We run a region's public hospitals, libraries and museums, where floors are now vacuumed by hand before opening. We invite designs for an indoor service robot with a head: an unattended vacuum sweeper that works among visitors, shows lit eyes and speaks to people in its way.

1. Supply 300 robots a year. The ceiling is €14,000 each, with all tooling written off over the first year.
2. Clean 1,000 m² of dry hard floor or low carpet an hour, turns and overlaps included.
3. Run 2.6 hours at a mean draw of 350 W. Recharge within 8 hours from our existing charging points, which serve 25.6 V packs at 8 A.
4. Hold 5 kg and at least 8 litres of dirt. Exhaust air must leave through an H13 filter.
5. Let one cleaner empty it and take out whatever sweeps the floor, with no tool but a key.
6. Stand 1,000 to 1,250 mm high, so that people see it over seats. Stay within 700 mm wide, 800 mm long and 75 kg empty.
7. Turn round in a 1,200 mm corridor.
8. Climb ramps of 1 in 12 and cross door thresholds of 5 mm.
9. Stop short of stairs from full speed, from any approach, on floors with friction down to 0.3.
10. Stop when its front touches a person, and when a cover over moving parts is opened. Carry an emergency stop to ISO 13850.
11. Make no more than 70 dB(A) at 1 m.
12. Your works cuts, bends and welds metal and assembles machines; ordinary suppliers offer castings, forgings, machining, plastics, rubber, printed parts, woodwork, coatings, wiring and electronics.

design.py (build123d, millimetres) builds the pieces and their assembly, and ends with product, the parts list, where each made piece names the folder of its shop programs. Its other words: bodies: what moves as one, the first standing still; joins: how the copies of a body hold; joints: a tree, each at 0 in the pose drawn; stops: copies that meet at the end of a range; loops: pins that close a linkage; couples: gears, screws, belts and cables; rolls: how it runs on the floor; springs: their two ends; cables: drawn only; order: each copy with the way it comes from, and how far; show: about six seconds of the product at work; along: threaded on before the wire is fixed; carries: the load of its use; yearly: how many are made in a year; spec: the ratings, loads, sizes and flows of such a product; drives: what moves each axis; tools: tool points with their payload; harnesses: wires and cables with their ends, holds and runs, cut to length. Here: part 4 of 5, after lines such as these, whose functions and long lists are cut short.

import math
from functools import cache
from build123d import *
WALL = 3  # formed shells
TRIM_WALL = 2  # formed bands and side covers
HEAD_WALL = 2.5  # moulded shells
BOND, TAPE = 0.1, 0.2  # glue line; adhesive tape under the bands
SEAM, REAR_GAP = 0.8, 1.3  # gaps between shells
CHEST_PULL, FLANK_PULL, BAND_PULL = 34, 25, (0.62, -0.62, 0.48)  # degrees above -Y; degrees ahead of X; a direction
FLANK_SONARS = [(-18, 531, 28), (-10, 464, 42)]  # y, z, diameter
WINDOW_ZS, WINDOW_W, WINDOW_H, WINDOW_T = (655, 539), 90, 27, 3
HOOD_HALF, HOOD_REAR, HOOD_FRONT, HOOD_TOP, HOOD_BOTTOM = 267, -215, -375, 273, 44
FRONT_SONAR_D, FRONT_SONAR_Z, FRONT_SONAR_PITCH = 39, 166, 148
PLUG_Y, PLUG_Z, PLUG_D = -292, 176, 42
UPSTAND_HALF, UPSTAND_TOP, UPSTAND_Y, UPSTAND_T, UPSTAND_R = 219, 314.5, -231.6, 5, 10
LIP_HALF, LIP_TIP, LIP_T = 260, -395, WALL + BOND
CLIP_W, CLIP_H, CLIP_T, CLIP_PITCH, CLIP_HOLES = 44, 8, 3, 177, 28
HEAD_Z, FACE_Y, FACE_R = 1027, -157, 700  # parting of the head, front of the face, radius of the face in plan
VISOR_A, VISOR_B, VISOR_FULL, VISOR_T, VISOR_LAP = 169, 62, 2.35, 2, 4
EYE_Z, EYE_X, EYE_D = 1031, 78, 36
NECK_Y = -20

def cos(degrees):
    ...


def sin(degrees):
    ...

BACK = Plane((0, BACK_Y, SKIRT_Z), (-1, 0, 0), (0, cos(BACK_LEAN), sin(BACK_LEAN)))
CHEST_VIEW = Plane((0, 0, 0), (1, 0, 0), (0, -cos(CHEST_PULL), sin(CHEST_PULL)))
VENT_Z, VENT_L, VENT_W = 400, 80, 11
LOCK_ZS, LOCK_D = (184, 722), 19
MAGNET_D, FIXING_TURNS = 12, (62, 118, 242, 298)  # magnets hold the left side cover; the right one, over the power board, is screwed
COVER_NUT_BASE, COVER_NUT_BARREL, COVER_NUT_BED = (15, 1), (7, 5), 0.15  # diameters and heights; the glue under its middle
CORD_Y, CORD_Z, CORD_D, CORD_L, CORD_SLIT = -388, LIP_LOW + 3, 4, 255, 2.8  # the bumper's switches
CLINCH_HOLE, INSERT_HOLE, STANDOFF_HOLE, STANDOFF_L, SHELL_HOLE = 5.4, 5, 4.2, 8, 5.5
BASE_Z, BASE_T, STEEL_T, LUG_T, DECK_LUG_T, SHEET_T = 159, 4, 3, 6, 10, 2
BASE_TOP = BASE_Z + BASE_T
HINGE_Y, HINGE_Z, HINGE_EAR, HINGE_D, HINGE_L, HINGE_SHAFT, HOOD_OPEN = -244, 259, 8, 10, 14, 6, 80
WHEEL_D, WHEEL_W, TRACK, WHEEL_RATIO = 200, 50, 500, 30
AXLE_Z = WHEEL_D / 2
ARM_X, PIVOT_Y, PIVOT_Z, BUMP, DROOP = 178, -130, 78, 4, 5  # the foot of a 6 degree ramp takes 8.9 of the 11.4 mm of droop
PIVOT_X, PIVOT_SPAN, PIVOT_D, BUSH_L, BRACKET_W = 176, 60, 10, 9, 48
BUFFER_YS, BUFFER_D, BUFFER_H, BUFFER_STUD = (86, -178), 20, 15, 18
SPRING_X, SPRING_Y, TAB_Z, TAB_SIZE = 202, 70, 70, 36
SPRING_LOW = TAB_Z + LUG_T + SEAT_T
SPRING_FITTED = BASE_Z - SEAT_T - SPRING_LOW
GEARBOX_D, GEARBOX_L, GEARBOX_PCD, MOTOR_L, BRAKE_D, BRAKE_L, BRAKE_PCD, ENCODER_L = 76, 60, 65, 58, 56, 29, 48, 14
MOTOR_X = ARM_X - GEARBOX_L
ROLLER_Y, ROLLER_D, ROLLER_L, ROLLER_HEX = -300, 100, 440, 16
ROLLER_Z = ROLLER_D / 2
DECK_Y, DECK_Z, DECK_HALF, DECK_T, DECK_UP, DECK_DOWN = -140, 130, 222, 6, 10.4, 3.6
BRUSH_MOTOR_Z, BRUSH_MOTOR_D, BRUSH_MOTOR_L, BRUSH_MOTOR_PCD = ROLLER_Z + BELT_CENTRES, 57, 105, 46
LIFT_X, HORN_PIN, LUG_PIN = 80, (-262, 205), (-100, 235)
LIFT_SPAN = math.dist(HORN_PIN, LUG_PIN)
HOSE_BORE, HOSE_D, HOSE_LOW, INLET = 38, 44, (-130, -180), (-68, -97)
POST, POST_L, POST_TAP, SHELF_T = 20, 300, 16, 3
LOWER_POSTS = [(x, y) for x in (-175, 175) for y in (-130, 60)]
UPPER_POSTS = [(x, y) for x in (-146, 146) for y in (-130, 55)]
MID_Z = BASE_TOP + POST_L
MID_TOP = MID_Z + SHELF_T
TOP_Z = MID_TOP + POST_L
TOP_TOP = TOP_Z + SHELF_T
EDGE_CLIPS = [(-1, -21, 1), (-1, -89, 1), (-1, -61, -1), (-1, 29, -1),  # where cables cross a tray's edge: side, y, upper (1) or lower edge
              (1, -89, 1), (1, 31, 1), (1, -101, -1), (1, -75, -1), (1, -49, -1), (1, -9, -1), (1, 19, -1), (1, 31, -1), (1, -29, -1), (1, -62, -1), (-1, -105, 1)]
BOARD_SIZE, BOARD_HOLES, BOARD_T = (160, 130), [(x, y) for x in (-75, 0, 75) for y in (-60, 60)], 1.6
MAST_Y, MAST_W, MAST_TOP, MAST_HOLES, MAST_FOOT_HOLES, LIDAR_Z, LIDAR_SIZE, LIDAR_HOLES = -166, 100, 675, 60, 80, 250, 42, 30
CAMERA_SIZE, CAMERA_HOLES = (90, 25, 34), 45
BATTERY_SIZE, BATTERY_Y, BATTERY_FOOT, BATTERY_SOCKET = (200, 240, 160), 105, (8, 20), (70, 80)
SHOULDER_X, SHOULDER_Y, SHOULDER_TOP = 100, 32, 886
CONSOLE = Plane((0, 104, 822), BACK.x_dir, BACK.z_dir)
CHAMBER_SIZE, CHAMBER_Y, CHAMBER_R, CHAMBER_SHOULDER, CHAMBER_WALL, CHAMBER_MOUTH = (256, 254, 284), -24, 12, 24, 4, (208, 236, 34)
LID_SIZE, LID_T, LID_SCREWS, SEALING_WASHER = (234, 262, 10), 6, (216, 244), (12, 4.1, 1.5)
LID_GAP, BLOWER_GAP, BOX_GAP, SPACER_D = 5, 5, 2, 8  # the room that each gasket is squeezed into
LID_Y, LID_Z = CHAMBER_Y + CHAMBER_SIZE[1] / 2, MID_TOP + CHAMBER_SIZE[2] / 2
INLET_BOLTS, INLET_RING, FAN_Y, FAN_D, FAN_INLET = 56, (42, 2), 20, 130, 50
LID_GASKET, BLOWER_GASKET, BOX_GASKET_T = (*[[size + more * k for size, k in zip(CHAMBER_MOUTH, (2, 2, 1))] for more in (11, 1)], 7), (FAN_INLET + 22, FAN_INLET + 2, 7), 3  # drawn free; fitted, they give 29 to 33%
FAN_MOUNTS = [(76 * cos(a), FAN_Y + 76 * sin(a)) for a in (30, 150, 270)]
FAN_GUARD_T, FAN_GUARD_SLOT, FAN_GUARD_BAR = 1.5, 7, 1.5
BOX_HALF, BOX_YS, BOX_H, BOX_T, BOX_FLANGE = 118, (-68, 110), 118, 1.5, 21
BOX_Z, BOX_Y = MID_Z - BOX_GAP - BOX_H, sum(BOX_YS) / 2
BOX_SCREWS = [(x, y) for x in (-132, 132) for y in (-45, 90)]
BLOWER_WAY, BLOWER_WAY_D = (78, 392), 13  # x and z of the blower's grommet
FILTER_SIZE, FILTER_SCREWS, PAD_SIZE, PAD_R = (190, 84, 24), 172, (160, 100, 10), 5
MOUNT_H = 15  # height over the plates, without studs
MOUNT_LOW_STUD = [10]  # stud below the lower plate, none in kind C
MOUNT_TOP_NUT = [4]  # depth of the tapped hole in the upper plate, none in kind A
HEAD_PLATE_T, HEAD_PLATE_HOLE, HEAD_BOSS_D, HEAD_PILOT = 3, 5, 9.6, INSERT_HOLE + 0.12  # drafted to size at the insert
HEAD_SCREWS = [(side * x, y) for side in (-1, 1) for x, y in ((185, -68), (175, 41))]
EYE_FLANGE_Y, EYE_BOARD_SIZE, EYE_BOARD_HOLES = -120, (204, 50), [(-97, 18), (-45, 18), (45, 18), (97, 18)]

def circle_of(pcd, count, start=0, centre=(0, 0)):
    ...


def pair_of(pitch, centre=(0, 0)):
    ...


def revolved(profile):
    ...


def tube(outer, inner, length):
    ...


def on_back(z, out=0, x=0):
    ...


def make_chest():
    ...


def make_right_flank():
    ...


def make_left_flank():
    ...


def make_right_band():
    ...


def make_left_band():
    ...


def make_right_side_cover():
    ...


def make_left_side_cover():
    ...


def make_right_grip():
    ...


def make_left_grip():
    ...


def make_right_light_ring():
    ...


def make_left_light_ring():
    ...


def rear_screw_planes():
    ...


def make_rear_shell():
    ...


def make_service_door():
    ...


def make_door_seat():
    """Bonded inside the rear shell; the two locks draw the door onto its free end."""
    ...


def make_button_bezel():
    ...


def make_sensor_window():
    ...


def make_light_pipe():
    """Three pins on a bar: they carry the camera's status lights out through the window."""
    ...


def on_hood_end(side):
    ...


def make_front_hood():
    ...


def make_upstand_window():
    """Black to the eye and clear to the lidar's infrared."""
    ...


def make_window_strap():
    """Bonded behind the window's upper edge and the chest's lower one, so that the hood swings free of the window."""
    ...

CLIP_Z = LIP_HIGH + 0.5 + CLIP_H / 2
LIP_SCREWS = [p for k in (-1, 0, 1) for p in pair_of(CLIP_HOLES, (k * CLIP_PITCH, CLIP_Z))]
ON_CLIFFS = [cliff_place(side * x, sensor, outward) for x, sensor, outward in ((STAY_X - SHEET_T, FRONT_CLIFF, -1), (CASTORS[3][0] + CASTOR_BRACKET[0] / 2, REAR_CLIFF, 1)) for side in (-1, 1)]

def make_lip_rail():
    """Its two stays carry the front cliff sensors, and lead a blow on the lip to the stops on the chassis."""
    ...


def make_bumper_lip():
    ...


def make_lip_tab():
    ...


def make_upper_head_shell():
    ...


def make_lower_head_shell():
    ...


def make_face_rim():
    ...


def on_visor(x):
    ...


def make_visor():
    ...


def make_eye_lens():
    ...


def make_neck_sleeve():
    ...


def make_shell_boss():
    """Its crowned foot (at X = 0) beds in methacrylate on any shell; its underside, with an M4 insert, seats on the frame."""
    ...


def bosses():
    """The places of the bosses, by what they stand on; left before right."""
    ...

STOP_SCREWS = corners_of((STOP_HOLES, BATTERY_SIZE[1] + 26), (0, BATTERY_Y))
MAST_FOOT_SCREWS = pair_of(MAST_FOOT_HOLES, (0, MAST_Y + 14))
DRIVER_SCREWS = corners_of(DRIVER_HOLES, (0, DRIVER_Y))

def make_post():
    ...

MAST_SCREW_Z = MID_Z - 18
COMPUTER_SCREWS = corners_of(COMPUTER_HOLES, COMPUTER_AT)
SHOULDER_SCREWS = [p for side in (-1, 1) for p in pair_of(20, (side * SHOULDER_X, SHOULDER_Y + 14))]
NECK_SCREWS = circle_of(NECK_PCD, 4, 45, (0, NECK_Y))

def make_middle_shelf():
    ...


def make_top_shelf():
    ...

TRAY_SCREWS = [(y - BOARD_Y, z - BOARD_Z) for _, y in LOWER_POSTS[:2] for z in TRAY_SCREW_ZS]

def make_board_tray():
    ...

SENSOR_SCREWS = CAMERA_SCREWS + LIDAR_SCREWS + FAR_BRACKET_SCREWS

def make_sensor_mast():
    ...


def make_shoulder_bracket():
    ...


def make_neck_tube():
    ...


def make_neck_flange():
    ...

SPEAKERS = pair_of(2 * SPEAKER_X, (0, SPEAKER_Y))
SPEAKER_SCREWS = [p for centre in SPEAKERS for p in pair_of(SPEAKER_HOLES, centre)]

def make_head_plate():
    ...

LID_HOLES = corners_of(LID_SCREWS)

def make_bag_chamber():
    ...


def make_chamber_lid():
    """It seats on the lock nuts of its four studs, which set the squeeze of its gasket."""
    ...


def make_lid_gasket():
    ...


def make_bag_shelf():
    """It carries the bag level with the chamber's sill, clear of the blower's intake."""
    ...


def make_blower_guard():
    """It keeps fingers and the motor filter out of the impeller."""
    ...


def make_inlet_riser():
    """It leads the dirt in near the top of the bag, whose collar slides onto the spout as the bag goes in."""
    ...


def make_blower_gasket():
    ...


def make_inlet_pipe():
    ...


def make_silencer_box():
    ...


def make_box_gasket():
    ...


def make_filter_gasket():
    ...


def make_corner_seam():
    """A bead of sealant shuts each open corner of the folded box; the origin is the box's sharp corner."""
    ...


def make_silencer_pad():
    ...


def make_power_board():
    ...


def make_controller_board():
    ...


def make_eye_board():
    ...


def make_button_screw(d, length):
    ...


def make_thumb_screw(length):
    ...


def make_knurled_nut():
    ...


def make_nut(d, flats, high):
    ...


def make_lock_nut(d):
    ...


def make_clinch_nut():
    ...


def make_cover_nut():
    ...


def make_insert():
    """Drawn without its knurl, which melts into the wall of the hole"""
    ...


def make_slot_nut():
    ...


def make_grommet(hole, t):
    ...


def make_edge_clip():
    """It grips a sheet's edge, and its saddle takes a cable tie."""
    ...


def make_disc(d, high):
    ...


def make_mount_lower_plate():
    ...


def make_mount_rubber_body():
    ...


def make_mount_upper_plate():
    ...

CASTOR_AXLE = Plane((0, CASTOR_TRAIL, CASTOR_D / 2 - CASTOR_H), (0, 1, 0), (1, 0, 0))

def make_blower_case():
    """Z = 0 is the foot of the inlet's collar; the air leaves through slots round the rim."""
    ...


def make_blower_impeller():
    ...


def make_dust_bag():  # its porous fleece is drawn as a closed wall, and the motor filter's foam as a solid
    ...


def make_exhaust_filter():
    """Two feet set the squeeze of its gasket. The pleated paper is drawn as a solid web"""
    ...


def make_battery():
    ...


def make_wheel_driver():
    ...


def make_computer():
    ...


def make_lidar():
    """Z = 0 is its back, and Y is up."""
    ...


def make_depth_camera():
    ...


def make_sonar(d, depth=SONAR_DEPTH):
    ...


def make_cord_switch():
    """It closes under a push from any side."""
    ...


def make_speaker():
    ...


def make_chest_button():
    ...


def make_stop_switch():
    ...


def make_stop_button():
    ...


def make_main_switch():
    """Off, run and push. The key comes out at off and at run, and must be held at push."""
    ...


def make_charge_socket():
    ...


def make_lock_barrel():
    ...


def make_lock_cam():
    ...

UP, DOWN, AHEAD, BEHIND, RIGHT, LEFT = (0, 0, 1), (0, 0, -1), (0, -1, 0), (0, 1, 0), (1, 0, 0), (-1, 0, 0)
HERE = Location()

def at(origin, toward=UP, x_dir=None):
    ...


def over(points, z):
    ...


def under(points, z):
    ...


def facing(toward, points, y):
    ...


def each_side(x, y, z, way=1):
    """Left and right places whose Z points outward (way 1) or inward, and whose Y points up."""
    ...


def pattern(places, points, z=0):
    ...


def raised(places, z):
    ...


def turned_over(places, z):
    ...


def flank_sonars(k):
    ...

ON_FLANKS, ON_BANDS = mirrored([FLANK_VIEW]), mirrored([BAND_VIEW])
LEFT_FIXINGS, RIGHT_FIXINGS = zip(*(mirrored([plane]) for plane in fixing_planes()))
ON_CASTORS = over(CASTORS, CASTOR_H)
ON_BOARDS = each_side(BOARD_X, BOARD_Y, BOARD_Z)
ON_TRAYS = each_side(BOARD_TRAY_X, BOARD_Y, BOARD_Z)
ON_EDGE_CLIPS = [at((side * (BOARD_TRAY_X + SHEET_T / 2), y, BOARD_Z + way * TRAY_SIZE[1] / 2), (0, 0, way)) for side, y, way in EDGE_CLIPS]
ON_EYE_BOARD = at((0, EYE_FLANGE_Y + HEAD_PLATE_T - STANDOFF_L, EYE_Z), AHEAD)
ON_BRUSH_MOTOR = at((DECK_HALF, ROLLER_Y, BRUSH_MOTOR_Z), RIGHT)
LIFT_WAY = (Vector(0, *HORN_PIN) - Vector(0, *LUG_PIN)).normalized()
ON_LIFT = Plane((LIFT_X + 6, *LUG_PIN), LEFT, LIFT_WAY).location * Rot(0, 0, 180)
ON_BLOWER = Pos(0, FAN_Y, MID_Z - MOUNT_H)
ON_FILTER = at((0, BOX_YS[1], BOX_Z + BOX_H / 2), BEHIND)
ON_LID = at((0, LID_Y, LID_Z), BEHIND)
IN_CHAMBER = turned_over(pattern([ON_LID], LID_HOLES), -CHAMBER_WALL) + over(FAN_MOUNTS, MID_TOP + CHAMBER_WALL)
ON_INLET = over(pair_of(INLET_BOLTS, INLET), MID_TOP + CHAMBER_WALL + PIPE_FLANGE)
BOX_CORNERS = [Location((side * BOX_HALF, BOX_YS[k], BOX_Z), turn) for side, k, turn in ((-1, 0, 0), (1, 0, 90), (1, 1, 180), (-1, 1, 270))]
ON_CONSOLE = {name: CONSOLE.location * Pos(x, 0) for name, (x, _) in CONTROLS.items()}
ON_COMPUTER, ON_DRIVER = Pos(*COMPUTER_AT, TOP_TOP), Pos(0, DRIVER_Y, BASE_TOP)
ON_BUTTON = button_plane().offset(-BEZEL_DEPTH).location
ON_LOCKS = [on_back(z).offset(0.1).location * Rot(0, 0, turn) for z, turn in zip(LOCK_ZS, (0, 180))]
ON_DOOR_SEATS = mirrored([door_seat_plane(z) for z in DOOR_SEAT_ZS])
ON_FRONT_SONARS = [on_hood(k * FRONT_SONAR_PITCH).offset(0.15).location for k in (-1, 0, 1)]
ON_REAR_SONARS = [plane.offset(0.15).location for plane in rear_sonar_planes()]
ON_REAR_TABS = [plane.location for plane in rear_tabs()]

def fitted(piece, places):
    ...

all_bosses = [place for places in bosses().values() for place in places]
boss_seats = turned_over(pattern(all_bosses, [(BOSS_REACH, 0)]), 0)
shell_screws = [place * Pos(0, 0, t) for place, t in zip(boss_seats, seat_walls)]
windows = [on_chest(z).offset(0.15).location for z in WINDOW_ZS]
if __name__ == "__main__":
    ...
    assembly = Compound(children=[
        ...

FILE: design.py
        *fitted(make_thumb_screw(8), over(STOP_SCREWS[1::2], BASE_TOP + SHEET_T)),  # Battery thumb screw
        Pos(0, BATTERY_Y, BASE_TOP) * make_battery(),  # Battery-1
        ON_DRIVER * make_wheel_driver(),  # Wheel driver-1
        *fitted(make_button_screw(4, 8), over(DRIVER_SCREWS, BASE_TOP + 3)),  # Driver screw
        *fitted(make_post(), over(LOWER_POSTS, BASE_TOP) + over(UPPER_POSTS, MID_TOP)),  # Post
        *fitted(make_button_screw(6, 16), under(LOWER_POSTS, BASE_Z) + under(UPPER_POSTS, MID_Z) + over(LOWER_POSTS, MID_TOP) + over(UPPER_POSTS, TOP_TOP)),  # Post screw, thread lock
        Pos(0, 0, MID_Z) * make_middle_shelf(),  # Middle shelf-1
        Pos(0, 0, TOP_Z) * make_top_shelf(),  # Top shelf-1
        *fitted(make_clinch_nut(), over(BOX_SCREWS, MID_TOP) + facing(BEHIND, pair_of(MAST_HOLES, (0, MAST_SCREW_Z)), MAST_Y + SHEET_T + SHELF_T)),  # Middle shelf nut
        *fitted(make_clinch_nut(), under(COMPUTER_SCREWS + SHOULDER_SCREWS, TOP_Z) + turned_over(ON_REAR_TABS, -SHELF_T)),  # Top shelf nut
        *fitted(make_board_tray(), ON_TRAYS),  # Board tray
        *fitted(make_edge_clip(), ON_EDGE_CLIPS),  # Edge clip
        *fitted(make_slot_nut(), pattern(ON_TRAYS, TRAY_SCREWS)),  # Slot nut
        *fitted(tube(10, 5.3, 1), pattern(ON_TRAYS, TRAY_SCREWS, SHEET_T)),  # Tray washer
        *fitted(make_button_screw(5, 8), pattern(ON_TRAYS, TRAY_SCREWS, SHEET_T + 1)),  # Tray screw
        ON_BOARDS[0] * make_controller_board(),  # Controller board-1
        ON_BOARDS[1] * make_power_board(),  # Power board-1
        ON_EYE_BOARD * make_eye_board(),  # Eye board-1
        *fitted(tube(STANDOFF_HOLE, 3, STANDOFF_L), raised(pattern(ON_BOARDS, BOARD_HOLES) + pattern([ON_EYE_BOARD], EYE_BOARD_HOLES), -STANDOFF_L)),  # Standoff
        *fitted(make_button_screw(3, 6), raised(pattern(ON_BOARDS, BOARD_HOLES) + pattern([ON_EYE_BOARD], EYE_BOARD_HOLES), BOARD_T)),  # Board screw
        Pos(0, MAST_Y, BASE_TOP) * make_sensor_mast(),  # Sensor mast-1
        *fitted(make_button_screw(4, 8), over(MAST_FOOT_SCREWS, BASE_TOP + SHEET_T) + facing(AHEAD, pair_of(MAST_HOLES, (0, MAST_SCREW_Z)), MAST_Y)),  # Mast screw
        at((0, MAST_Y, LIDAR_Z), AHEAD) * make_lidar(),  # Lidar-1
        *fitted(make_depth_camera(), facing(AHEAD, [(0, z) for z in WINDOW_ZS], MAST_Y)),  # Depth camera
        *fitted(make_button_screw(3, 8), facing(BEHIND, SENSOR_SCREWS, MAST_Y + SHEET_T)),  # Sensor screw
        ON_COMPUTER * make_computer(),  # Navigation computer-1
        *fitted(make_shoulder_bracket(), over(pair_of(2 * SHOULDER_X, (0, SHOULDER_Y)), TOP_TOP)),  # Shoulder bracket
        *fitted(make_button_screw(4, 8), over(COMPUTER_SCREWS, TOP_TOP + 3) + over(SHOULDER_SCREWS, TOP_TOP + SHEET_T)),  # Top shelf screw
        ON_CONSOLE["stop"] * make_stop_switch(),  # Emergency stop switch-1
        ON_CONSOLE["stop"] * make_stop_button(),  # Emergency stop button-1
        ON_CONSOLE["main"] * make_main_switch(),  # Main switch-1
        ON_CONSOLE["charge"] * make_charge_socket(),  # Charge socket-1
        *fitted(make_nut(22, 26, 4), turned_over([*ON_CONSOLE.values(), ON_BUTTON], -SHELF_T)),  # Panel nut

        Pos(0, 0, MID_TOP) * make_bag_chamber(),  # Bag chamber-1
        Pos(*INLET, MID_TOP + CHAMBER_WALL) * make_inlet_pipe(),  # Inlet pipe-1
        *fitted(make_button_screw(4, 20), under(pair_of(INLET_BOLTS, INLET), MID_Z)),  # Inlet screw
        Pos(*INLET, MID_TOP + CHAMBER_WALL + 0.75) * Torus(sum(INLET_RING) / 2, INLET_RING[1] / 2),  # Inlet O-ring-1
        *fitted(make_mount_lower_plate(), over(FAN_MOUNTS, MID_Z - MOUNT_H)),  # Blower mount stud
        *fitted(make_mount_rubber_body(), over(FAN_MOUNTS, MID_Z - MOUNT_H)),  # Blower mount rubber
        *fitted(make_mount_upper_plate(), over(FAN_MOUNTS, MID_Z - MOUNT_H)),  # Blower mount plate
        *fitted(tube(*SEALING_WASHER), IN_CHAMBER + ON_INLET),  # Sealing washer
        *fitted(make_button_screw(4, 25), raised(IN_CHAMBER[:4], SEALING_WASHER[2])),  # Lid stud
        *fitted(make_button_screw(4, 12), raised(IN_CHAMBER[4:], SEALING_WASHER[2])),  # Mount screw, thread lock
        *fitted(make_lock_nut(4), pattern([ON_LID], LID_HOLES) + raised(ON_INLET, SEALING_WASHER[2])),  # Chamber nut
        Pos(0, FAN_Y, MID_TOP - BLOWER_GAP) * make_blower_gasket(),  # Blower gasket-1
        Pos(0, FAN_Y, MID_TOP - BLOWER_GAP - FAN_GUARD_T) * make_blower_guard(),  # Blower guard-1
        ON_BLOWER * make_blower_case(),  # Blower case-1
        ON_BLOWER * make_blower_impeller(),  # Blower impeller-1
        *fitted(make_lock_nut(4), under(FAN_MOUNTS, MID_Z - MOUNT_H - 3)),  # Blower nut
        Pos(0, 0, BOX_Z) * make_silencer_box(),  # Silencer box-1
        *fitted(make_corner_seam(), BOX_CORNERS),  # Corner seam
        Pos(0, BOX_Y, MID_Z - BOX_GAP) * make_box_gasket(),  # Box gasket-1
        *fitted(tube(SPACER_D, 4.3, BOX_GAP), under(BOX_SCREWS, MID_Z)),  # Box spacer
        ON_FILTER * make_filter_gasket(),  # Filter gasket-1
        facing(BEHIND, [BLOWER_WAY], BOX_YS[0])[0] * make_grommet(BLOWER_WAY_D, BOX_T),  # Silencer grommet-1
        *fitted(make_silencer_pad(), [Pos(0, BOX_Y, BOX_Z + BOX_T), *each_side(BOX_HALF - BOX_T, BOX_Y, BOX_Z + BOX_H / 2, -1)]),  # Silencer pad
        *fitted(make_button_screw(4, 10), under(BOX_SCREWS, MID_Z - BOX_GAP - BOX_T)),  # Silencer screw
        *fitted(make_clinch_nut(), turned_over(pattern([ON_FILTER], pair_of(FILTER_SCREWS)), -BOX_T)),  # Silencer nut
        ON_FILTER * make_exhaust_filter(),  # Exhaust filter-1
        *fitted(make_thumb_screw(30), pattern([ON_FILTER], pair_of(FILTER_SCREWS), FILTER_SIZE[2])),  # Filter thumb screw
        Pos(0, FAN_Y, MID_TOP + CHAMBER_WALL) * revolved([(0, -6), (FAN_INLET / 2 + 0.3, -6), (FAN_INLET / 2 + 0.3, 0), (45, 0), (45, 10), (0, 10)]),  # Motor filter-1
        Pos(*INLET, MID_TOP) * make_inlet_riser(),  # Inlet riser-1
        Pos(0, 0, MID_TOP) * make_bag_shelf(),  # Bag shelf-1
        Pos(0, 0, MID_TOP) * make_dust_bag(),  # Dust bag-1
        ON_LID * Pos(0, 0, LID_GAP - LID_GASKET[2]) * make_lid_gasket(),  # Lid gasket-1
        ON_LID * Pos(0, 0, LID_GAP) * make_chamber_lid(),  # Chamber lid-1
        *fitted(make_knurled_nut(), pattern([ON_LID], LID_HOLES, LID_GAP + LID_T)),  # Lid knurled nut

        *fitted(make_shell_boss(), all_bosses),  # Shell boss
        *fitted(make_insert(), boss_seats),  # Boss insert
        *fitted(make_button_screw(4, 12), shell_screws + [plane.location for plane in rear_screw_planes()]),  # Shell screw
        CHEST_VIEW.location * make_chest(),  # Chest panel-1
        HERE * make_button_bezel(),  # Button bezel-1
        ON_BUTTON * make_chest_button(),  # Chest button-1
        *fitted(make_sensor_window(), windows),  # Sensor window
        *fitted(make_light_pipe(), windows),  # Light pipe
        ON_FLANKS[0] * make_left_flank(),  # Left flank-1
        ON_FLANKS[1] * make_right_flank(),  # Right flank-1
        *fitted(make_sonar(FLANK_SONARS[0][2]), flank_sonars(0)),  # Upper flank sonar
        *fitted(make_sonar(FLANK_SONARS[1][2]), flank_sonars(1)),  # Lower flank sonar
        ON_BANDS[0] * make_left_band(),  # Left band-1
        ON_BANDS[1] * make_right_band(),  # Right band-1
        ON_FLANKS[0] * make_left_side_cover(),  # Left side cover-1
        ON_FLANKS[1] * make_right_side_cover(),  # Right side cover-1
        ON_FLANKS[0] * make_left_grip(),  # Left grip-1
        ON_FLANKS[1] * make_right_grip(),  # Right grip-1
        ON_FLANKS[0] * make_left_light_ring(),  # Left light ring-1
        ON_FLANKS[1] * make_right_light_ring(),  # Right light ring-1
        *fitted(make_disc(MAGNET_D, 3), raised(LEFT_FIXINGS, -4.05)),  # Flank magnet
        *fitted(make_disc(MAGNET_D - 2, 1), raised(LEFT_FIXINGS, -1.05)),  # Cover magnet
        *fitted(make_cover_nut(), turned_over(RIGHT_FIXINGS, -WALL - COVER_NUT_BED)),  # Cover nut
        *fitted(make_button_screw(4, 12), raised(RIGHT_FIXINGS, BOND + TRIM_WALL)),  # Cover screw
        HERE * make_front_hood(),  # Front hood-1
        at((0, UPSTAND_Y + UPSTAND_T, HOOD_TOP + SEAM), AHEAD) * make_upstand_window(),  # Upstand window-1
        at((0, UPSTAND_Y + UPSTAND_T + BOND + SHEET_T, 0), AHEAD) * make_window_strap(),  # Window strap-1
        *fitted(make_sonar(FRONT_SONAR_D), ON_FRONT_SONARS),  # Front sonar
        *fitted(make_sonar(PLUG_D, 5), [on_hood_end(s).offset(0.15).location for s in (-1, 1)]),  # End plug
        HERE * make_lip_rail(),  # Lip rail-1
        HERE * make_bumper_lip(),  # Bumper lip-1
        *fitted(make_cord_switch(), over(pair_of(2 * LIP_HALF - CORD_L, (0, CORD_Y)), CORD_Z)),  # Bumper switch
        *fitted(make_lip_tab(), facing(AHEAD, [(k * CLIP_PITCH, CLIP_Z) for k in (-1, 0, 1)], HOOD_FRONT)),  # Lip tab
        *fitted(make_button_screw(3, 8), facing(BEHIND, LIP_SCREWS, HOOD_FRONT + LIP_T + SHEET_T)),  # Lip screw
        BACK.location * make_rear_shell(),  # Rear shell-1
        *fitted(make_sonar(FRONT_SONAR_D), ON_REAR_SONARS),  # Rear sonar
        BACK.location * make_service_door(),  # Service door-1
        *fitted(make_door_seat(), ON_DOOR_SEATS),  # Door seat
        *fitted(make_lock_barrel(), ON_LOCKS),  # Lock barrel
        *fitted(make_lock_cam(), ON_LOCKS),  # Lock cam
        *fitted(make_nut(LOCK_D, 22, 4), turned_over(ON_LOCKS, -WALL - 0.2)),  # Lock nut

        Pos(0, NECK_Y, TOP_TOP + LUG_T) * make_neck_tube(),  # Neck tube-1
        *fitted(make_neck_flange(), [Pos(0, NECK_Y, z) for z in (TOP_TOP, HEAD_Z - LUG_T)]),  # Neck flange
        *fitted(make_button_screw(5, 8), under(NECK_SCREWS, TOP_Z) + over(NECK_SCREWS, HEAD_Z + HEAD_PLATE_T)),  # Neck screw, thread lock
        HERE * make_neck_sleeve(),  # Neck sleeve-1
        HERE * make_lower_head_shell(),  # Lower head shell-1
        Pos(0, 0, HEAD_Z) * make_head_plate(),  # Head plate-1
        *fitted(make_speaker(), over(SPEAKERS, HEAD_Z + HEAD_PLATE_T)),  # Speaker
        *fitted(make_clinch_nut(), under(SPEAKER_SCREWS, HEAD_Z)),  # Head plate nut
        *fitted(make_button_screw(4, 8), over(SPEAKER_SCREWS, HEAD_Z + HEAD_PLATE_T + 3)),  # Speaker screw
        HERE * make_upper_head_shell(),  # Upper head shell-1
        *fitted(make_insert(), under(HEAD_SCREWS, HEAD_Z + HEAD_PLATE_T)),  # Head insert
        *fitted(make_button_screw(4, 12), under(HEAD_SCREWS, HEAD_Z - HEAD_WALL)),  # Head screw
        HERE * make_face_rim(),  # Face rim-1
        HERE * make_visor(),  # Visor-1
        *fitted(make_eye_lens(), [on_visor(s * EYE_X).offset(-VISOR_T - 2.35).location for s in (-1, 1)]),  # Eye lens
    ])


# ---------------------------------------------------------------- pieces
WHITE, GREY, CHARCOAL, CYAN = "#e4e3e4 paint", "#787878 paint", "#383838 plastic", "#35c8f8 plastic"
STEEL, SHEET_ALUMINIUM, ALUMINIUM, PROFILE = "mild steel S235", "aluminium 5052-H32", "aluminium 6061-T6", "aluminium 6063-T6"


def made(material, finish, *names):
    return {name: {"folder": name.lower().replace(" ", "_"), "material": material, "finish": finish} for name in names}


def standard(kind, *names):
    return {name: {"bought": kind} for name in names}


def unit(kind, material, finish, grams, *threads, **words):
    return {"bought": kind, "material": material, "finish": finish, "grams": grams, **({"threads": list(threads)} if threads else {}), **words}


def threads(male, d, start, end, places=((0, 0),)):
    pitch = {3: 0.5, 4: 0.7, 5: 0.8, 6: 1, 8: 1.25, 19: 1, 22: 1.5}[d]
    return [{"male": male, "d": d, "pitch": pitch, "from": [x, y, start], "to": [x, y, end]} for x, y in places]


def shoulder_screw(d, length, thread, thread_length, grams):
    return unit(f"socket shoulder screw M{thread}, shoulder {d} x {length}, class 12.9", "alloy steel 42CrMo4", "blackened steel", grams, *threads(True, thread, -length, -length - thread_length))


def bearing(name, kind, *grams):
    return {f"{name} bearing {ring} ring": unit(f"sealed ball bearing {kind}", "bearing steel 100Cr6", "steel", g) for ring, g in zip(("outer", "inner"), grams)}


def thumb_screw(length):
    return unit(f"knurled thumb screw DIN 464 M4x{length}", "stainless steel 303", "stainless steel", 9, *threads(True, 4, 0, -length))


CASTOR = "plate castor, swivel, non-marking wheel 75 x 25, 100 high, 75 kg"
GEARMOTOR = "brushless motor 24 V, 150 W, 3000 rpm, with planetary gearbox 30:1, 12 N m, hollow output 14 with lip seal"
BRAKE = "spring-applied brake 0.3 N m, 24 V, bore 8 with flat, 56 x 29"  # 9 N m at the wheel
ENCODER = "enclosed magnetic encoder 5 V, 4096 counts, bore 8"
BRUSH_MOTOR = "brushless motor 57 mm, 24 V, 120 W, 3000 rpm, 0.38 N m, with Hall encoder and built-in driver"
ACTUATOR = "electric linear actuator 24 V, 300 N, 6 mm/s, stroke 50, self-locking, with potentiometer and end switches"
BLOWER = "brushless suction blower motor 24 V, 300 W, 18000 rpm, with built-in driver"
STOP = "emergency stop button 22 mm, 40 mm head, twist release, 2 NC, with leads"
MOUNT = "rubber buffer mount 15 x 15 M4, stud 10 mm and tapped hole"
LOCK = "cam lock 19 x 12 with cranked cam"
HINGE = "torque hinge insert 2 N m, knurled barrel 10, knurled shaft 6"
BUSH = unit("flanged plain bush 10 x 12 x 9, flange 18, plastic", "acetal (POM)", "dark grey plastic", 1)

PIECES = {
    **made("ABS", WHITE, "Chest panel", "Left flank", "Right flank", "Rear shell", "Service door", "Left side cover", "Right side cover"),
    **made("ABS", WHITE, "Upper head shell", "Lower head shell"),
    **made("ABS", "#c4c4c4 paint", "Face rim"),
    **made("ABS", GREY, "Left band", "Right band"),
    **made("ABS", CHARCOAL, "Front hood"),
    **made("ABS", "white plastic", "Shell boss"),
    **made("PA12", WHITE, "Neck sleeve"),
    **made("PA12", "#8c8c8c paint", "Left grip", "Right grip"),
    **made("PA12", "#6a6a6c paint", "Button bezel"),
    **made("PA12", "grey plastic", "Belt guard", "Suction duct", "Inlet pipe", "Inlet riser"),
    **made("ABS", "#2a62c8 plastic", "Debris tray"),
    **made("resin", CYAN, "Light pipe"),
    **made("acrylic", CHARCOAL, "Visor", "Sensor window"),
    **made("acrylic", "#101010 plastic", "Upstand window"),
    **made("acrylic", CYAN, "Eye lens"),
    **made("acrylic", "clear", "Chamber lid"),
    **made("HDPE", "dark grey plastic", "Bag chamber"),
    **made("acetal (POM)", "white plastic", "Spring seat", "Deck skid"),
    **made("rubber EPDM", "black rubber", "Bumper lip", "Sealing strip", "Front flap"),
    **made("foam", "black foam", "Lid gasket", "Blower gasket", "Box gasket", "Filter gasket", "Tray gasket", "Port gasket", "Silencer pad"),
    **made("stainless steel 304", "stainless steel", "Lip tab", "Blower guard"),
    **made(STEEL, "black paint", "Base plate", "Castor bracket", "Arm bracket", "Deck lug", "Lift lug", "Hood bracket", "Bumper stop", "Wheel arm", "Spring tab", "Pivot tube"),
    **made(STEEL, "zinc steel", "Battery rail", "Battery stop", "Lift horn", "Middle shelf", "Silencer box", "Lip rail", "Left hood arm", "Right hood arm", "Cliff bracket"),
    **made("stainless steel 303", "stainless steel", "Axle", "Bearing spacer", "Idle stub", "Drive stub"),
    **made("spring steel", "blackened steel", "Wheel spring"),
    **made(ALUMINIUM, "aluminium", "Bearing housing", "Bearing holder", "Idle deck arm", "Motor deck arm", "End plate", "Neck tube", "Neck flange"),
    **made(PROFILE, "aluminium", "Post", "Roller housing"),
    **made(SHEET_ALUMINIUM, "aluminium", "Top shelf", "Board tray", "Sensor mast", "Shoulder bracket", "Head plate", "Door seat", "Window strap", "Tray cover", "Bag shelf"),
    **made("FR4", "green", "Power board", "Controller board", "Eye board"),

    **standard("ISO7380 M3x6", "Cover switch screw", "Board screw"),
    **standard("ISO7380 M3x8", "Sensor screw", "Lip screw"),
    **standard("ISO7380 M3x12", "Cliff sensor screw"),
    **standard("ISO7380 M4x8", "Rail screw", "Driver screw", "Mast screw", "Top shelf screw", "Speaker screw", "Duct screw"),
    **standard("ISO7380 M4x10", "Silencer screw"),
    **standard("ISO7380 M4x12", "Holder screw, thread lock", "Pulley screw, thread lock", "Brush motor screw, thread lock", "Guard screw", "Tray cover screw", "Shell screw", "Mount screw, thread lock", "Skid screw, thread lock", "Head screw", "Cover screw"),
    **standard("ISO7380 M4x16", "Horn screw"),
    **standard("ISO7380 M4x20", "Inlet screw"),
    **standard("ISO7380 M4x25", "Lid stud"),
    **standard("ISO7380 M5x8", "Tray screw", "Neck screw, thread lock"),
    **standard("ISO7380 M5x16", "Deck arm screw, thread lock"),
    **standard("ISO7380 M6x16", "Post screw, thread lock"),
    **standard("ISO7380 M8x16", "Castor screw", "Wheel screw, thread lock"),
    **standard("ISO4762 M5x20", "Gearbox screw, thread lock"),
    **standard("ISO4762 M3x50", "Brake screw, thread lock"),
    **standard("ISO10511 M4", "Deck nut", "Chamber nut", "Blower nut"),
    **standard("ISO7040 M8", "Castor nut", "Arm pivot nut"),
    **standard("ISO7040 M6", "Buffer nut"),
    **standard("DIN466 M4", "Lid knurled nut"),
    **standard("ISO7089 M5", "Tray washer"),
    **standard("ISO7089 M8", "Arm pivot washer"),
    **standard("CLINCH M4", "Middle shelf nut", "Top shelf nut", "Silencer nut", "Head plate nut", "Tray cover nut"),
    **standard("STANDOFF M3x8", "Standoff"),
    **standard("INSERT M4x8", "Boss insert", "Head insert"),
    **standard("ORING 42x2", "Inlet O-ring"),
    **standard("MAGNET 12x3", "Flank magnet", "Switch magnet"),
    **standard("MAGNET 10x1", "Cover magnet"),
    "Arm pivot screw": shoulder_screw(PIVOT_D, PIVOT_SPAN, 8, 13, 51),
    "Deck pivot screw, thread lock": shoulder_screw(PIVOT_D, 10, 8, 13, 21),
    "Actuator pin, thread lock": shoulder_screw(6, 12, 5, 9.5, 6),
    "Battery thumb screw": thumb_screw(8), "Tray thumb screw": thumb_screw(8),
    "End plate thumb screw": thumb_screw(12), "Filter thumb screw": thumb_screw(30),
    "Arm bush": BUSH, "Deck bush": BUSH,
    **bearing("Wheel", "6004-2RS", 41, 28), **bearing("Roller", "6001-2RS", 13, 9),
    "Slot nut": unit("slot nut M5 for a 6 mm slot", STEEL, "zinc steel", 3, *threads(False, 5, -0.8, -5.2)),
    "Cover nut": unit("bonding nut M4 on a round base 15", "stainless steel 304", "stainless steel", 2, *threads(False, 4, 0, COVER_NUT_BARREL[1])),
    "Panel nut": unit("panel nut M22 x 1.5", "PA6", "black plastic", 2, *threads(False, 22, 0, 4)),
    "Lock nut": unit("panel nut M19 x 1", "zinc", "zinc steel", 4, *threads(False, 19, 0, 4)),
    "Wheel washer": unit("shaft end washer 8.4 x 30 x 3", STEEL, "zinc steel", 15),
    "Pulley washer": unit("shaft end washer 4.3 x 16 x 1.5", STEEL, "zinc steel", 2),
    "Gearbox key": unit("parallel key DIN 6885 A 5 x 5 x 18", "steel C45", "steel", 3),
    "Wheel key": unit("parallel key DIN 6885 A 6 x 6 x 25", "steel C45", "steel", 7),
    "Pulley key": unit("parallel key DIN 6885 A 4 x 4 x 14", "steel C45", "steel", 2),
    "Rubber buffer": unit("rubber buffer 20 x 15, stud M6 x 18", "rubber NR", "black rubber", 12, *threads(True, 6, 0, BUFFER_STUD)),
    "Blower mount stud": unit(MOUNT, "zinc steel", "zinc steel", 2.9, *threads(True, 4, 0, -MOUNT_LOW_STUD[0])),
    "Blower mount rubber": unit(MOUNT, "rubber, 55 shore a", "black rubber", 2.4, flexible=True),
    "Blower mount plate": unit(MOUNT, "zinc steel", "zinc steel", 2.3, *threads(False, 4, MOUNT_H, MOUNT_H - MOUNT_TOP_NUT[0])),
    "Sealing washer": unit("sealing washer M4, 12 x 1.5, steel with a bonded EPDM face", STEEL, "zinc steel", 1),
    "Box spacer": unit("round spacer M4 x 2, bore 4.3, outside 8", STEEL, "zinc steel", 0.6),
    "Corner seam": unit("polyurethane seam sealant", "rubber", "grey rubber", 2),
    "Grommet": unit("rubber grommet, bore 18, for a 22 hole", "rubber EPDM", "black rubber", 2),
    "Silencer grommet": unit("rubber grommet, bore 9, for a 13 hole", "rubber EPDM", "black rubber", 1),
    "Motor grommet": unit("split strain-relief grommet, bore 6, for a 10 hole", "rubber EPDM", "black rubber", 1),
    "Edge clip": unit("edge clip for 2 mm sheet, with cable tie saddle", "PA6", "black plastic", 1),
    "Tie mount": unit("self-adhesive cable tie mount 19 x 19", "PA6", "black plastic", 1),
    "End plug": unit("blanking plug 42, for a 36 hole", "ABS", "#222222 plastic", 5),
    "Castor plate": unit(CASTOR, STEEL, "zinc steel", 153),
    "Castor fork": unit(CASTOR, STEEL, "zinc steel", 194),
    "Castor wheel": unit(CASTOR, "PA6", "grey plastic", 87),
    "Drive wheel": unit("drive wheel 200 x 50, non-marking polyurethane on aluminium, bore 20 H7 with keyway", "aluminium A356", "grey rubber", 1450),
    "Wheel gearbox case": unit(GEARMOTOR, "steel C45", "blackened steel", 1000, *threads(False, 5, 0, 12, circle_of(GEARBOX_PCD, 4, 45))),
    "Wheel gearbox carrier": unit(GEARMOTOR, "steel C45", "steel", 560),
    "Wheel motor stator": unit(GEARMOTOR, "steel C45", "aluminium", 950, *threads(False, 3, MOTOR_L, MOTOR_L - 9, circle_of(BRAKE_PCD, 3, 90))),
    "Wheel motor rotor": unit(GEARMOTOR, "steel C45", "steel", 420),
    "Brake body": unit(BRAKE, STEEL, "zinc steel", 305),
    "Brake disc": unit(BRAKE, STEEL, "blackened steel", 25),
    "Encoder case": unit(ENCODER, ALUMINIUM, "black plastic", 55),
    "Encoder ring": unit(ENCODER, STEEL, "steel", 12),
    "Roller brush": unit("roller brush 100 x 440, nylon bristles on a polypropylene core, hexagon sockets 16", "PP", "#c83a22 plastic", 900),
    "Brush motor stator": unit(BRUSH_MOTOR, "steel C45", "black paint", 850, *threads(False, 4, 0, -9, circle_of(BRUSH_MOTOR_PCD, 4, 45))),
    "Brush motor rotor": unit(BRUSH_MOTOR, "steel C45", "steel", 330),
    "Motor pulley": unit("timing pulley HTD 3M, 18 teeth, 15 mm belt, bore 8 with flat", ALUMINIUM, "aluminium", 9),
    "Roller pulley": unit("timing pulley HTD 3M, 72 teeth, 15 mm belt, bore 12, keyway", ALUMINIUM, "aluminium", 110),
    "Timing belt": unit("timing belt HTD 3M, 15 wide, endless, 357 long, 119 teeth", "rubber", "black rubber", 12, flexible=True),
    "Lift actuator case": unit(ACTUATOR, ALUMINIUM, "aluminium", 190),
    "Lift actuator rod": unit(ACTUATOR, "stainless steel 304", "stainless steel", 60),
    "Blower case": unit(BLOWER, "steel DC01", "zinc steel", 1050),
    "Blower impeller": unit(BLOWER, ALUMINIUM, "aluminium", 250),
    "Dust bag": unit("fleece dust bag, 10 litres, with a self-closing rubber collar", "felt", "#d8c49a felt", 60, flexible=True),
    "Motor filter": unit("motor filter 90, open-cell foam", "foam", "black foam", 3),

    "Exhaust filter": unit("HEPA H13 exhaust filter cassette 190 x 84 x 24", "PP", "white plastic", 130),
    "Battery": unit("LiFePO4 battery pack 25.6 V 40 Ah, vented, with protection board, thermistor and 50 A fuse", "ABS", "#23466e plastic", 11000),
    "Wheel driver": unit("dual brushless servo driver 24 V, 2 x 15 A, CAN, with two isolated safe-torque-off inputs", ALUMINIUM, "black paint", 430),
    "Navigation computer": unit("fanless navigation computer 24 V 20 W, wide-range input, with wireless link, CAN and PoE port", ALUMINIUM, "dark grey paint", 650),
    "Lidar": unit("planar lidar, 12 m, PoE 4 W", "PC", "black plastic", 150, *threads(False, 3, 0, 8, pair_of(LIDAR_HOLES))),
    "Depth camera": unit("stereo depth camera, USB 5 V 2 W", ALUMINIUM, "dark grey paint", 90, *threads(False, 3, 0, 8, pair_of(CAMERA_HOLES))),
    "Cliff sensor": unit("infrared range sensor 5 V, 20 to 300 mm, 250 Hz", "ABS", "black plastic", 4),
    "Far cliff sensor": unit("infrared time-of-flight range sensor 5 V, 50 to 4000 mm, 2 degree beam, 250 Hz, serial", "ABS", "black plastic", 4),
    "Cover switch": unit("reed switch in a flanged case 23 x 14 x 6, normally open, 0.5 A, with leads", "PA6", "black plastic", 3),
    "Hood stop pin": unit("grooved pin ISO 8741, 6 x 20", STEEL, "zinc steel", 4),
    "Hood hinge barrel": unit(HINGE, "steel C45", "zinc steel", 9),
    "Hood hinge shaft": unit(HINGE, "steel C45", "steel", 4),
    "Rear sonar": unit("ultrasonic sensor 39, 12 V, RS-485", "ABS", "#eeeee2 plastic", 22),
    "Front sonar": unit("ultrasonic sensor 39, 12 V, RS-485", "ABS", "#eeeee2 plastic", 22),
    "Upper flank sonar": unit("ultrasonic sensor 28, 12 V, RS-485", "ABS", "#444444 plastic", 14),
    "Lower flank sonar": unit("ultrasonic sensor 42, 12 V, RS-485", "ABS", "#444444 plastic", 24),
    "Bumper switch": unit("pressure-sensitive cord switch 4 x 255, 24 V 30 mA, with 8k2 end resistor and leads", "rubber EPDM", "black rubber", 6),
    "Left light ring": unit("side-bending LED strip in opal PVC, 12 V 5 W, 1.1 m, laid to the left", "PVC", CYAN, 45),
    "Right light ring": unit("side-bending LED strip in opal PVC, 12 V 5 W, 1.1 m, laid to the right", "PVC", CYAN, 45),
    "Speaker": unit("loudspeaker 50 mm, 8 ohm 3 W", "steel DC01", "black paint", 60),
    "Chest button": unit("lit push button 22 mm, cap 48, 5 V, with leads", "PC", "#4a63c8 plastic", 25, *threads(True, 22, 0, -13)),
    "Emergency stop switch": unit(STOP, "PA6", "yellow plastic", 42, *threads(True, 22, 0, -13)),
    "Emergency stop button": unit(STOP, "PA6", "red plastic", 14),
    "Main switch": unit("key switch 22 mm, three positions, spring return from the third, 30 V 10 A, with leads", "PA6", "black plastic", 45, *threads(True, 22, 0, -13)),
    "Charge socket": unit("charging socket 3-pole, 30 V 10 A, with leads", "zinc", "black paint", 40, *threads(True, 22, 0, -13)),
    "Lock barrel": unit(LOCK, "zinc", "chrome", 20, *threads(True, 19, 0, -12)),
    "Lock cam": unit(LOCK, "zinc", "chrome", 25),
}


def c(name, *numbers):
    """Copies of a piece by their numbers."""
    return [f"{name}-{n}" for n in numbers]


def run(name, first, last):
    return c(name, *range(first, last + 1))


def share(name, k, count):
    """The k-th set of count copies."""
    return run(name, (k - 1) * count + 1, k * count)


def numbered(k, *names):
    return [f"{name}-{k}" for name in names]


HANDS = [(1, "Left", -1), (2, "Right", 1)]
FIXINGS = {"Left": "Flank magnet", "Right": "Cover nut"}
SHELL_BOSSES = {"Left flank": (1, 2, 5), "Right flank": (3, 4, 6), "Chest panel": (7, 8, 9, 10), "Rear shell": (11, 12), "Front hood": (13, 14, 15, 16)}

# ---------------------------------------------------------------- what moves
BODIES = {
    "chassis": ["Base plate-1"],
    "brush deck": [*numbered(1, "Roller housing", "Idle deck arm", "Motor deck arm", "End plate", "Brush motor stator", "Belt guard", "Lift horn", "Timing belt"),
                   *numbered(1, "Tray cover", "Tray gasket", "Suction duct", "Debris tray", "Tray thumb screw"), *run("Tray cover nut", 1, 3), *c("Tray cover screw", 1, 2),
                   *run("Deck arm screw, thread lock", 1, 6), *run("Holder screw, thread lock", 1, 6), *run("Brush motor screw, thread lock", 1, 4), *run("Deck nut", 1, 4),
                   *[copy for k in (1, 2) for copy in numbered(k, "Deck bush", "Bearing holder", "Roller bearing outer ring", "Guard screw", "Horn screw", "Duct screw", "End plate thumb screw")],
                   *c("Deck skid", 1, 2), *run("Skid screw, thread lock", 1, 4), "Sealing strip-1", "Front flap-1", "Port gasket-1", "Actuator pin, thread lock-2"],
    "hood": [*numbered(1, "Front hood", "Left hood arm", "Right hood arm", "Lip rail", "Bumper lip", "Tie mount"), *run("Front sonar", 1, 3), *run("Lip tab", 1, 3), *run("Lip screw", 1, 6),
             *[copy for k in (1, 2) for copy in numbered(k, "Hood hinge shaft", "End plug", "Bumper switch", "Cliff sensor")], *run("Cliff sensor screw", 1, 4), "Switch magnet-3",
             *[copy for k in SHELL_BOSSES["Front hood"] for copy in numbered(k, "Shell boss", "Boss insert", "Shell screw")]],
    "roller": [*numbered(1, "Roller brush", "Idle stub", "Drive stub", "Pulley key", "Roller pulley", "Pulley washer", "Pulley screw, thread lock"), *c("Roller bearing inner ring", 1, 2)],
    "brush rotor": numbered(1, "Brush motor rotor", "Motor pulley"),
    "actuator": ["Lift actuator case-1"],
    "actuator rod": ["Lift actuator rod-1"],
    "impeller": ["Blower impeller-1"],
    "door": ["Service door-1", "Switch magnet-4", *c("Lock barrel", 1, 2), *c("Lock nut", 1, 2)],
    "lower cam": ["Lock cam-1"],
    "upper cam": ["Lock cam-2"],
    "stop button": ["Emergency stop button-1"]}


def hinge(name, on, moves, point, axis=RIGHT, **words):
    return {"name": name, "type": "hinge", "on": on, "moves": moves, "at": list(point), "axis": list(axis), **words}


def stroke(deck_turn):
    """How far the actuator runs out to turn the deck down by this angle."""
    pin = Vector(DECK_Y, DECK_Z) + (Vector(HORN_PIN) - Vector(DECK_Y, DECK_Z)).rotate(Axis.Z, deck_turn)
    return round((pin - Vector(LUG_PIN)).length - LIFT_SPAN, 1)


JOINTS = [
    hinge("deck pivot", "chassis", "brush deck", (0, DECK_Y, DECK_Z), range=[-DECK_UP, DECK_DOWN]),
    hinge("actuator pivot", "chassis", "actuator", ON_LIFT.position),
    {"name": "deck lift", "type": "slide", "on": "actuator", "moves": "actuator rod", "at": list(ON_LIFT.position + LIFT_WAY * 100), "axis": list(LIFT_WAY), "range": [stroke(-DECK_UP), stroke(DECK_DOWN)]},
    hinge("roller", "brush deck", "roller", (0, ROLLER_Y, ROLLER_Z)),
    hinge("brush rotor", "brush deck", "brush rotor", ON_BRUSH_MOTOR.position),
    hinge("fan", "chassis", "impeller", ON_BLOWER.position, UP),
    hinge("hood", "chassis", "hood", (0, HINGE_Y, HINGE_Z), LEFT, range=[0, HOOD_OPEN], holds_by=numbered(1, "Hood hinge barrel", "Hood hinge shaft")),
    {"name": "door", "type": "slide", "on": "chassis", "moves": "door", "at": list(on_back(VENT_Z).origin), "axis": list(BACK.z_dir), "range": [0, 60],
     "comes_out": True, "holds_by": "hand", "after": {"lower lock": 90, "upper lock": 90}},  # it has no guide: unlocked, it lies on its seats and is lifted away
    *[hinge(f"{name} lock", "door", f"{name} cam", place.position, place.z_axis.direction, range=[0, 90], holds_by=numbered(k, "Lock barrel", "Lock cam"))
      for k, (name, place) in enumerate(zip(("lower", "upper"), ON_LOCKS), 1)],
    {"name": "emergency stop", "type": "slide", "on": "chassis", "moves": "stop button", "at": list(CONSOLE.origin), "axis": list(-CONSOLE.z_dir), "range": [0, 5],
     "holds_by": ["Emergency stop switch-1", "Emergency stop button-1"]}]
COUPLES = [{"follows": "brush rotor", "drive": "roller", "between": ["Motor pulley-1", "Roller pulley-1"], "belt": "Timing belt-1"}]
DRIVES = [
    {"joint": "roller", "by": ["Brush motor stator-1", "Brush motor rotor-1"], "rated": 1.5, "peak": 4, "speed": 3600},
    {"joint": "deck lift", "by": ["Lift actuator case-1", "Lift actuator rod-1"], "rated": 300, "peak": 400, "speed": 6, "brake": True},
    {"joint": "fan", "by": ["Blower case-1", "Blower impeller-1"], "rated": 0.12, "peak": 0.2, "speed": 108000}]
STOPS = [{"joint": "hood", "at": 0, "between": ["Lip rail-1", "Bumper stop-1"]}, {"joint": "hood", "at": HOOD_OPEN, "between": ["Left hood arm-1", "Hood stop pin-1"]}]
COIL_SPRINGS, WHEELS = [], []

for k, hand, side in HANDS:
    arm, wheel, rotor = (f"{hand.lower()} {name}" for name in ("suspension", "wheel", "rotor"))
    BODIES[arm] = [*numbered(k, "Wheel arm", "Spring tab", "Pivot tube", "Spring seat", "Bearing housing", "Wheel gearbox case", "Wheel motor stator", "Brake body", "Encoder case"),
                   *c("Arm bush", k, k + 2), *share("Wheel bearing outer ring", k, 2), *share("Gearbox screw, thread lock", k, 4), *share("Brake screw, thread lock", k, 3)]
    BODIES[wheel] = [*numbered(k, "Drive wheel", "Axle", "Bearing spacer", "Gearbox key", "Wheel key", "Wheel washer", "Wheel screw, thread lock", "Wheel gearbox carrier"),
                     *share("Wheel bearing inner ring", k, 2)]
    BODIES[rotor] = numbered(k, "Wheel motor rotor", "Brake disc", "Encoder ring")
    JOINTS += [hinge(arm, "chassis", arm, (side * PIVOT_X, PIVOT_Y, PIVOT_Z), range=[-DROOP, BUMP]),
               hinge(wheel, arm, wheel, (side * TRACK / 2, 0, AXLE_Z)), hinge(rotor, arm, rotor, (side * MOTOR_X, 0, AXLE_Z))]
    STOPS += [{"joint": arm, "at": end, "between": [f"Wheel arm-{k}", buffer]} for end, buffer in zip((BUMP, -DROOP), share("Rubber buffer", k, 2))]
    COIL_SPRINGS.append({"copy": f"Wheel spring-{k}", "from": ["chassis", [side * SPRING_X, SPRING_Y, SPRING_LOW + SPRING_FITTED]], "to": [arm, [side * SPRING_X, SPRING_Y, SPRING_LOW]]})
    COUPLES.append({"follows": rotor, "drive": wheel, "ratio": WHEEL_RATIO, "between": numbered(k, "Wheel motor rotor", "Wheel gearbox carrier"), "unit": True})
    DRIVES.append({"joint": wheel, "by": numbered(k, "Wheel motor stator", "Wheel motor rotor"), "rated": 8, "peak": 20, "speed": 487, "brake": True})  # held to 0.85 m/s
    WHEELS.append([wheel, f"Drive wheel-{k}"])

for k, (name, place) in enumerate(zip(("left front castor", "right front castor", "left rear castor", "right rear castor"), ON_CASTORS), 1):
    fork, wheel = f"{name} swivel", f"{name} wheel"
    BODIES[fork], BODIES[wheel] = [f"Castor fork-{k}"], [f"Castor wheel-{k}"]
    JOINTS += [hinge(fork, "chassis", fork, place.position, UP), hinge(wheel, fork, wheel, (place * CASTOR_AXLE.location).position)]
    WHEELS.append([wheel, f"Castor wheel-{k}"])


# ---------------------------------------------------------------- joins
def joined(how, host, *copies):
    return [[copy, host, how] for copy in copies]


JOINS = [
    # MIG fillet welds on the chassis, TIG on the neck
    *joined("weld", "Base plate-1", *run("Castor bracket", 1, 4), *run("Arm bracket", 1, 4), *c("Deck lug", 1, 2), *c("Bumper stop", 1, 2), *c("Hood bracket", 1, 2), "Lift lug-1"),
    *joined("weld", "Neck tube-1", *c("Neck flange", 1, 2)),
    *joined("press", "Middle shelf-1", *run("Middle shelf nut", 1, 6)),
    *joined("press", "Top shelf-1", *run("Top shelf nut", 1, 10)),
    *joined("press", "Head plate-1", *run("Head plate nut", 1, 4), *run("Standoff", 13, 16)),
    *joined("press", "Silencer box-1", *c("Silencer nut", 1, 2)),
    *joined("glue", "Board tray-2", "Tie mount-2"),
    *joined("glue", "Silencer box-1", "Tie mount-3", *run("Silencer pad", 1, 3), *run("Corner seam", 1, 4), "Box gasket-1", "Filter gasket-1"),
    *joined("press", "Bag chamber-1", "Motor filter-1"),
    *joined("press", "Inlet riser-1", "Dust bag-1"),
    *joined("glue", "Inlet pipe-1", "Inlet riser-1"),
    *joined("rests", "Bag chamber-1", "Bag shelf-1"),
    *joined("glue", "Brush motor rotor-1", "Motor pulley-1"),
    *joined("press", "Idle stub-1", "Roller bearing inner ring-1"),
    *joined("press", "Drive stub-1", "Roller bearing inner ring-2"),
    *joined("glue", "Chamber lid-1", "Lid gasket-1"),
    *joined("glue", "Blower guard-1", "Blower case-1", "Blower gasket-1"),
    *joined("glue", "Roller housing-1", "Port gasket-1", "Front flap-1"),
    *[[f"Edge clip-{k}", f"Board tray-{1 + (side > 0)}", "clamp"] for k, (side, _, _) in enumerate(EDGE_CLIPS, 1)],
    *joined("press", "Tray cover-1", *run("Tray cover nut", 1, 3)),
    *joined("glue", "Tray cover-1", "Tray gasket-1"),
    *joined("glue", "Chest panel-1", "Button bezel-1", "Neck sleeve-1", *c("Sensor window", 1, 2)),
    *joined("glue", "Window strap-1", "Chest panel-1", "Upstand window-1"),
    *joined("glue", "Front hood-1", "Switch magnet-3", "Tie mount-1", "Lip rail-1", *run("Front sonar", 1, 3), *c("End plug", 1, 2)),
    *joined("glue", "Right flank-1", *run("Cover nut", 1, 4)),
    *joined("glue", "Left flank-1", *run("Flank magnet", 1, 4)),
    *joined("glue", "Left side cover-1", *run("Cover magnet", 1, 4)),
    *[[a, b, "magnet"] for a, b in zip(run("Cover magnet", 1, 4), run("Flank magnet", 1, 4))],
    *joined("glue", "Rear shell-1", *run("Door seat", 1, 6), *run("Rear sonar", 1, 3)),
    *joined("glue", "Service door-1", "Switch magnet-4"),
    *joined("glue", "Bumper lip-1", *c("Bumper switch", 1, 2)),
    *joined("press", "Upper head shell-1", *run("Head insert", 1, 4)),  # all inserts are melted in
    *joined("glue", "Face rim-1", "Visor-1", "Upper head shell-1"),
    *joined("glue", "Visor-1", *c("Eye lens", 1, 2))]
for shell, numbers in SHELL_BOSSES.items():
    JOINS += joined("glue", f"{shell}-1", *c("Shell boss", *numbers)) + [[f"Boss insert-{n}", f"Shell boss-{n}", "press"] for n in numbers]
for k, hand, side in HANDS:
    JOINS += [
        *joined("weld", f"Wheel arm-{k}", *numbered(k, "Spring tab", "Pivot tube")),
        *joined("press", f"Pivot tube-{k}", *c("Arm bush", k, k + 2)),
        *joined("press", f"Bearing housing-{k}", *share("Wheel bearing outer ring", k, 2)),
        *joined("press", f"Axle-{k}", *share("Wheel bearing inner ring", k, 2)),
        *joined("glue", f"Wheel motor rotor-{k}", *numbered(k, "Brake disc", "Encoder ring")),
        *joined("press", f"Bearing holder-{k}", f"Roller bearing outer ring-{k}"),
        *joined("press", ("Idle deck arm-1", "Motor deck arm-1")[k - 1], f"Deck bush-{k}"),
        *joined("press", f"Board tray-{k}", *share("Standoff", k, 6)),
        *joined("glue", f"Sensor window-{k}", f"Light pipe-{k}"),
        *joined("glue", f"{hand} flank-1", f"{hand} light ring-1", *numbered(k, "Upper flank sonar", "Lower flank sonar")),
        *joined("glue", f"{hand} flank-1", f"{hand} band-1"),  # the band only laps the chest, and comes off with its flank; its glue is adhesive tape
        *joined("glue", f"{hand} side cover-1", f"{hand} grip-1", f"Switch magnet-{k}"),
        *joined("press", f"Hood bracket-{k}", *numbered(k, "Hood hinge barrel", "Hood stop pin")),
        *joined("press", f"{hand} hood arm-1", f"Hood hinge shaft-{k}")]


# ---------------------------------------------------------------- order of assembly
def put(copies, way=None, travel=60):
    return {"put": [copies] if isinstance(copies, str) else list(copies), **({"from": list(way), "travel": travel} if way else {})}


def led(copies, *path):
    """A step with several straight moves, from the place outward."""
    return {**put(copies), "path": [list(move) for move in path]}


def group(name, way, travel, *steps):
    """A group that is built aside, and the step that brings it."""
    return [{"group": name, "steps": list(steps)}, put(f"@{name}", way, travel)]


def out_of(place, way=1):
    return tuple(place.z_axis.direction * way)


def through_mouth(copy, x):
    return led(copy, (0, 0, CHAMBER_SIZE[2] / 2 - CHAMBER_WALL), *[(-x, 0, 0)] * (abs(x) > 1), (0, 260, 0))


def behind_lid(copy, place):
    return led(copy, (0, -27, 0), (-place.position.X, 0, LID_Z - place.position.Z), (0, 100, 0))


def bonded_bosses(shell):
    places = [place for seat in bosses().values() for place in seat]
    return [step for n in SHELL_BOSSES[shell] for step in group(f"boss {n}", tuple(places[n - 1].x_axis.direction), 30, put(f"Shell boss-{n}"), put(f"Boss insert-{n}", out_of(places[n - 1], -1), 12))]


def wheel_module(k, hand, side):
    outside, inside = (side, 0, 0), (-side, 0, 0)
    first, second = (numbered(n, "Wheel bearing outer ring", "Wheel bearing inner ring") for n in (2 * k - 1, 2 * k))
    return [*group(
        f"{hand} wheel module", DOWN, 220,
        put(f"Wheel arm-{k}"), put(f"Pivot tube-{k}", outside), put(f"Spring tab-{k}", outside), put(f"Arm bush-{k}", inside), put(f"Arm bush-{k + 2}", outside),
        *group(f"{hand} hub", outside, 80,
               put(f"Bearing housing-{k}"), put(first, inside), put(f"Axle-{k}", inside, 130), put(f"Bearing spacer-{k}", outside, 90), put(second, outside),
               put(numbered(k, "Gearbox key", "Wheel key"), UP)),
        *group(f"{hand} drive", inside, 80,
               put(numbered(k, "Wheel gearbox case", "Wheel gearbox carrier", "Wheel motor stator", "Wheel motor rotor")),
               put(numbered(k, "Brake body", "Brake disc"), inside), put(numbered(k, "Encoder case", "Encoder ring"), inside), put(share("Brake screw, thread lock", k, 3), inside)),
        put(share("Gearbox screw, thread lock", k, 4), outside, 110), put(f"Spring seat-{k}", UP, 90), put(f"Wheel spring-{k}", UP, 90), put(f"Spring seat-{k + 2}", UP)),
        put(f"Arm pivot screw-{k}", outside, 180), put(f"Arm pivot washer-{k}", inside, 30), put(f"Arm pivot nut-{k}", inside, 30),
        put(f"Drive wheel-{k}", outside, 100), put(f"Wheel washer-{k}", outside), put(f"Wheel screw, thread lock-{k}", outside)]


def bearing_plate(k, name, stub, outside, inside, *steps):
    return group(f"{name} with its bearing", outside, 60,
                 put(f"{name}-1"), *steps, put(f"Bearing holder-{k}", inside), put(share("Holder screw, thread lock", k, 3), outside),
                 put(numbered(k, "Roller bearing outer ring", "Roller bearing inner ring"), inside), put(f"{stub}-1", inside))


def board_tray(k, board, side):
    outside, inside = (side, 0, 0), (-side, 0, 0)
    return group(f"{board} on its tray", UP, 260,
                 put(f"Board tray-{k}"), put(share("Standoff", k, 6), inside), put(f"{board}-1", outside), put(share("Board screw", k, 6), outside),
                 put(share("Tray washer", k, 4), outside), put(share("Tray screw", k, 4), outside), put(share("Slot nut", k, 4), inside))


def cliff_sensors(*numbers):
    return [put(copies, out_of(ON_CLIFFS[k - 1])) for k in numbers for copies in (f"Cliff sensor-{k}", share("Cliff sensor screw", k, 2))]


def off_flank(side):
    return side * cos(FLANK_PULL), -sin(FLANK_PULL), 0


def flank(k, hand, side):
    return group(f"{hand} flank", (side, 0, 0), 220,
                 put(f"{hand} flank-1"), *bonded_bosses(f"{hand} flank"), put(f"{hand} light ring-1", (side, 0, 0), 80),
                 *[put(f"{name} flank sonar-{k}", out_of(flank_sonars(i)[k - 1])) for i, name in enumerate(("Upper", "Lower"))],
                 *[put(f"{FIXINGS[hand]}-{n}", out_of(place, -side)) for n, place in enumerate((LEFT_FIXINGS, RIGHT_FIXINGS)[k - 1], 1)])


ORDER = [
    put("Base plate-1"), put([*run("Castor bracket", 1, 4), *run("Arm bracket", 1, 4), *c("Deck lug", 1, 2), *c("Bumper stop", 1, 2)], DOWN), put(["Lift lug-1", *c("Hood bracket", 1, 2)], UP),
    *[put(numbered(k, "Castor plate", "Castor fork", "Castor wheel"), DOWN) for k in (1, 2, 3, 4)], put(run("Castor screw", 1, 16), DOWN, 120),
    led(run("Castor nut", 1, 8), (0, 0, 20), (0, -160, 0)), led(run("Castor nut", 9, 16), (0, 0, 20), (0, 160, 0)),
    put(run("Rubber buffer", 1, 4), DOWN), put(run("Buffer nut", 1, 4), UP),
    put(c("Grommet", 1, 2) + c("Motor grommet", 1, 2), UP), *cliff_sensors(3, 4), put(run("Cover switch", 1, 4), UP), put(run("Cover switch screw", 1, 8), UP),
    *[put(copies, (side, 0, 0)) for k, hand, side in HANDS for copies in (f"Hood stop pin-{k}", numbered(k, "Hood hinge barrel", "Hood hinge shaft"), f"{hand} hood arm-1")],
    put(run("Post", 1, 4), UP), put(run("Post screw, thread lock", 1, 4), DOWN),
    *[step for hand in HANDS for step in wheel_module(*hand)],
    put([*c("Battery rail", 1, 2), "Battery stop-1"], UP), put(run("Rail screw", 1, 6), UP), put("Wheel driver-1", UP), put(run("Driver screw", 1, 4), UP),
    *board_tray(1, "Controller board", -1), *board_tray(2, "Power board", 1),
    *[put([f"Edge clip-{k}" for k, clip in enumerate(EDGE_CLIPS, 1) if clip[2] == way], (0, 0, way), 15) for way in (1, -1)],
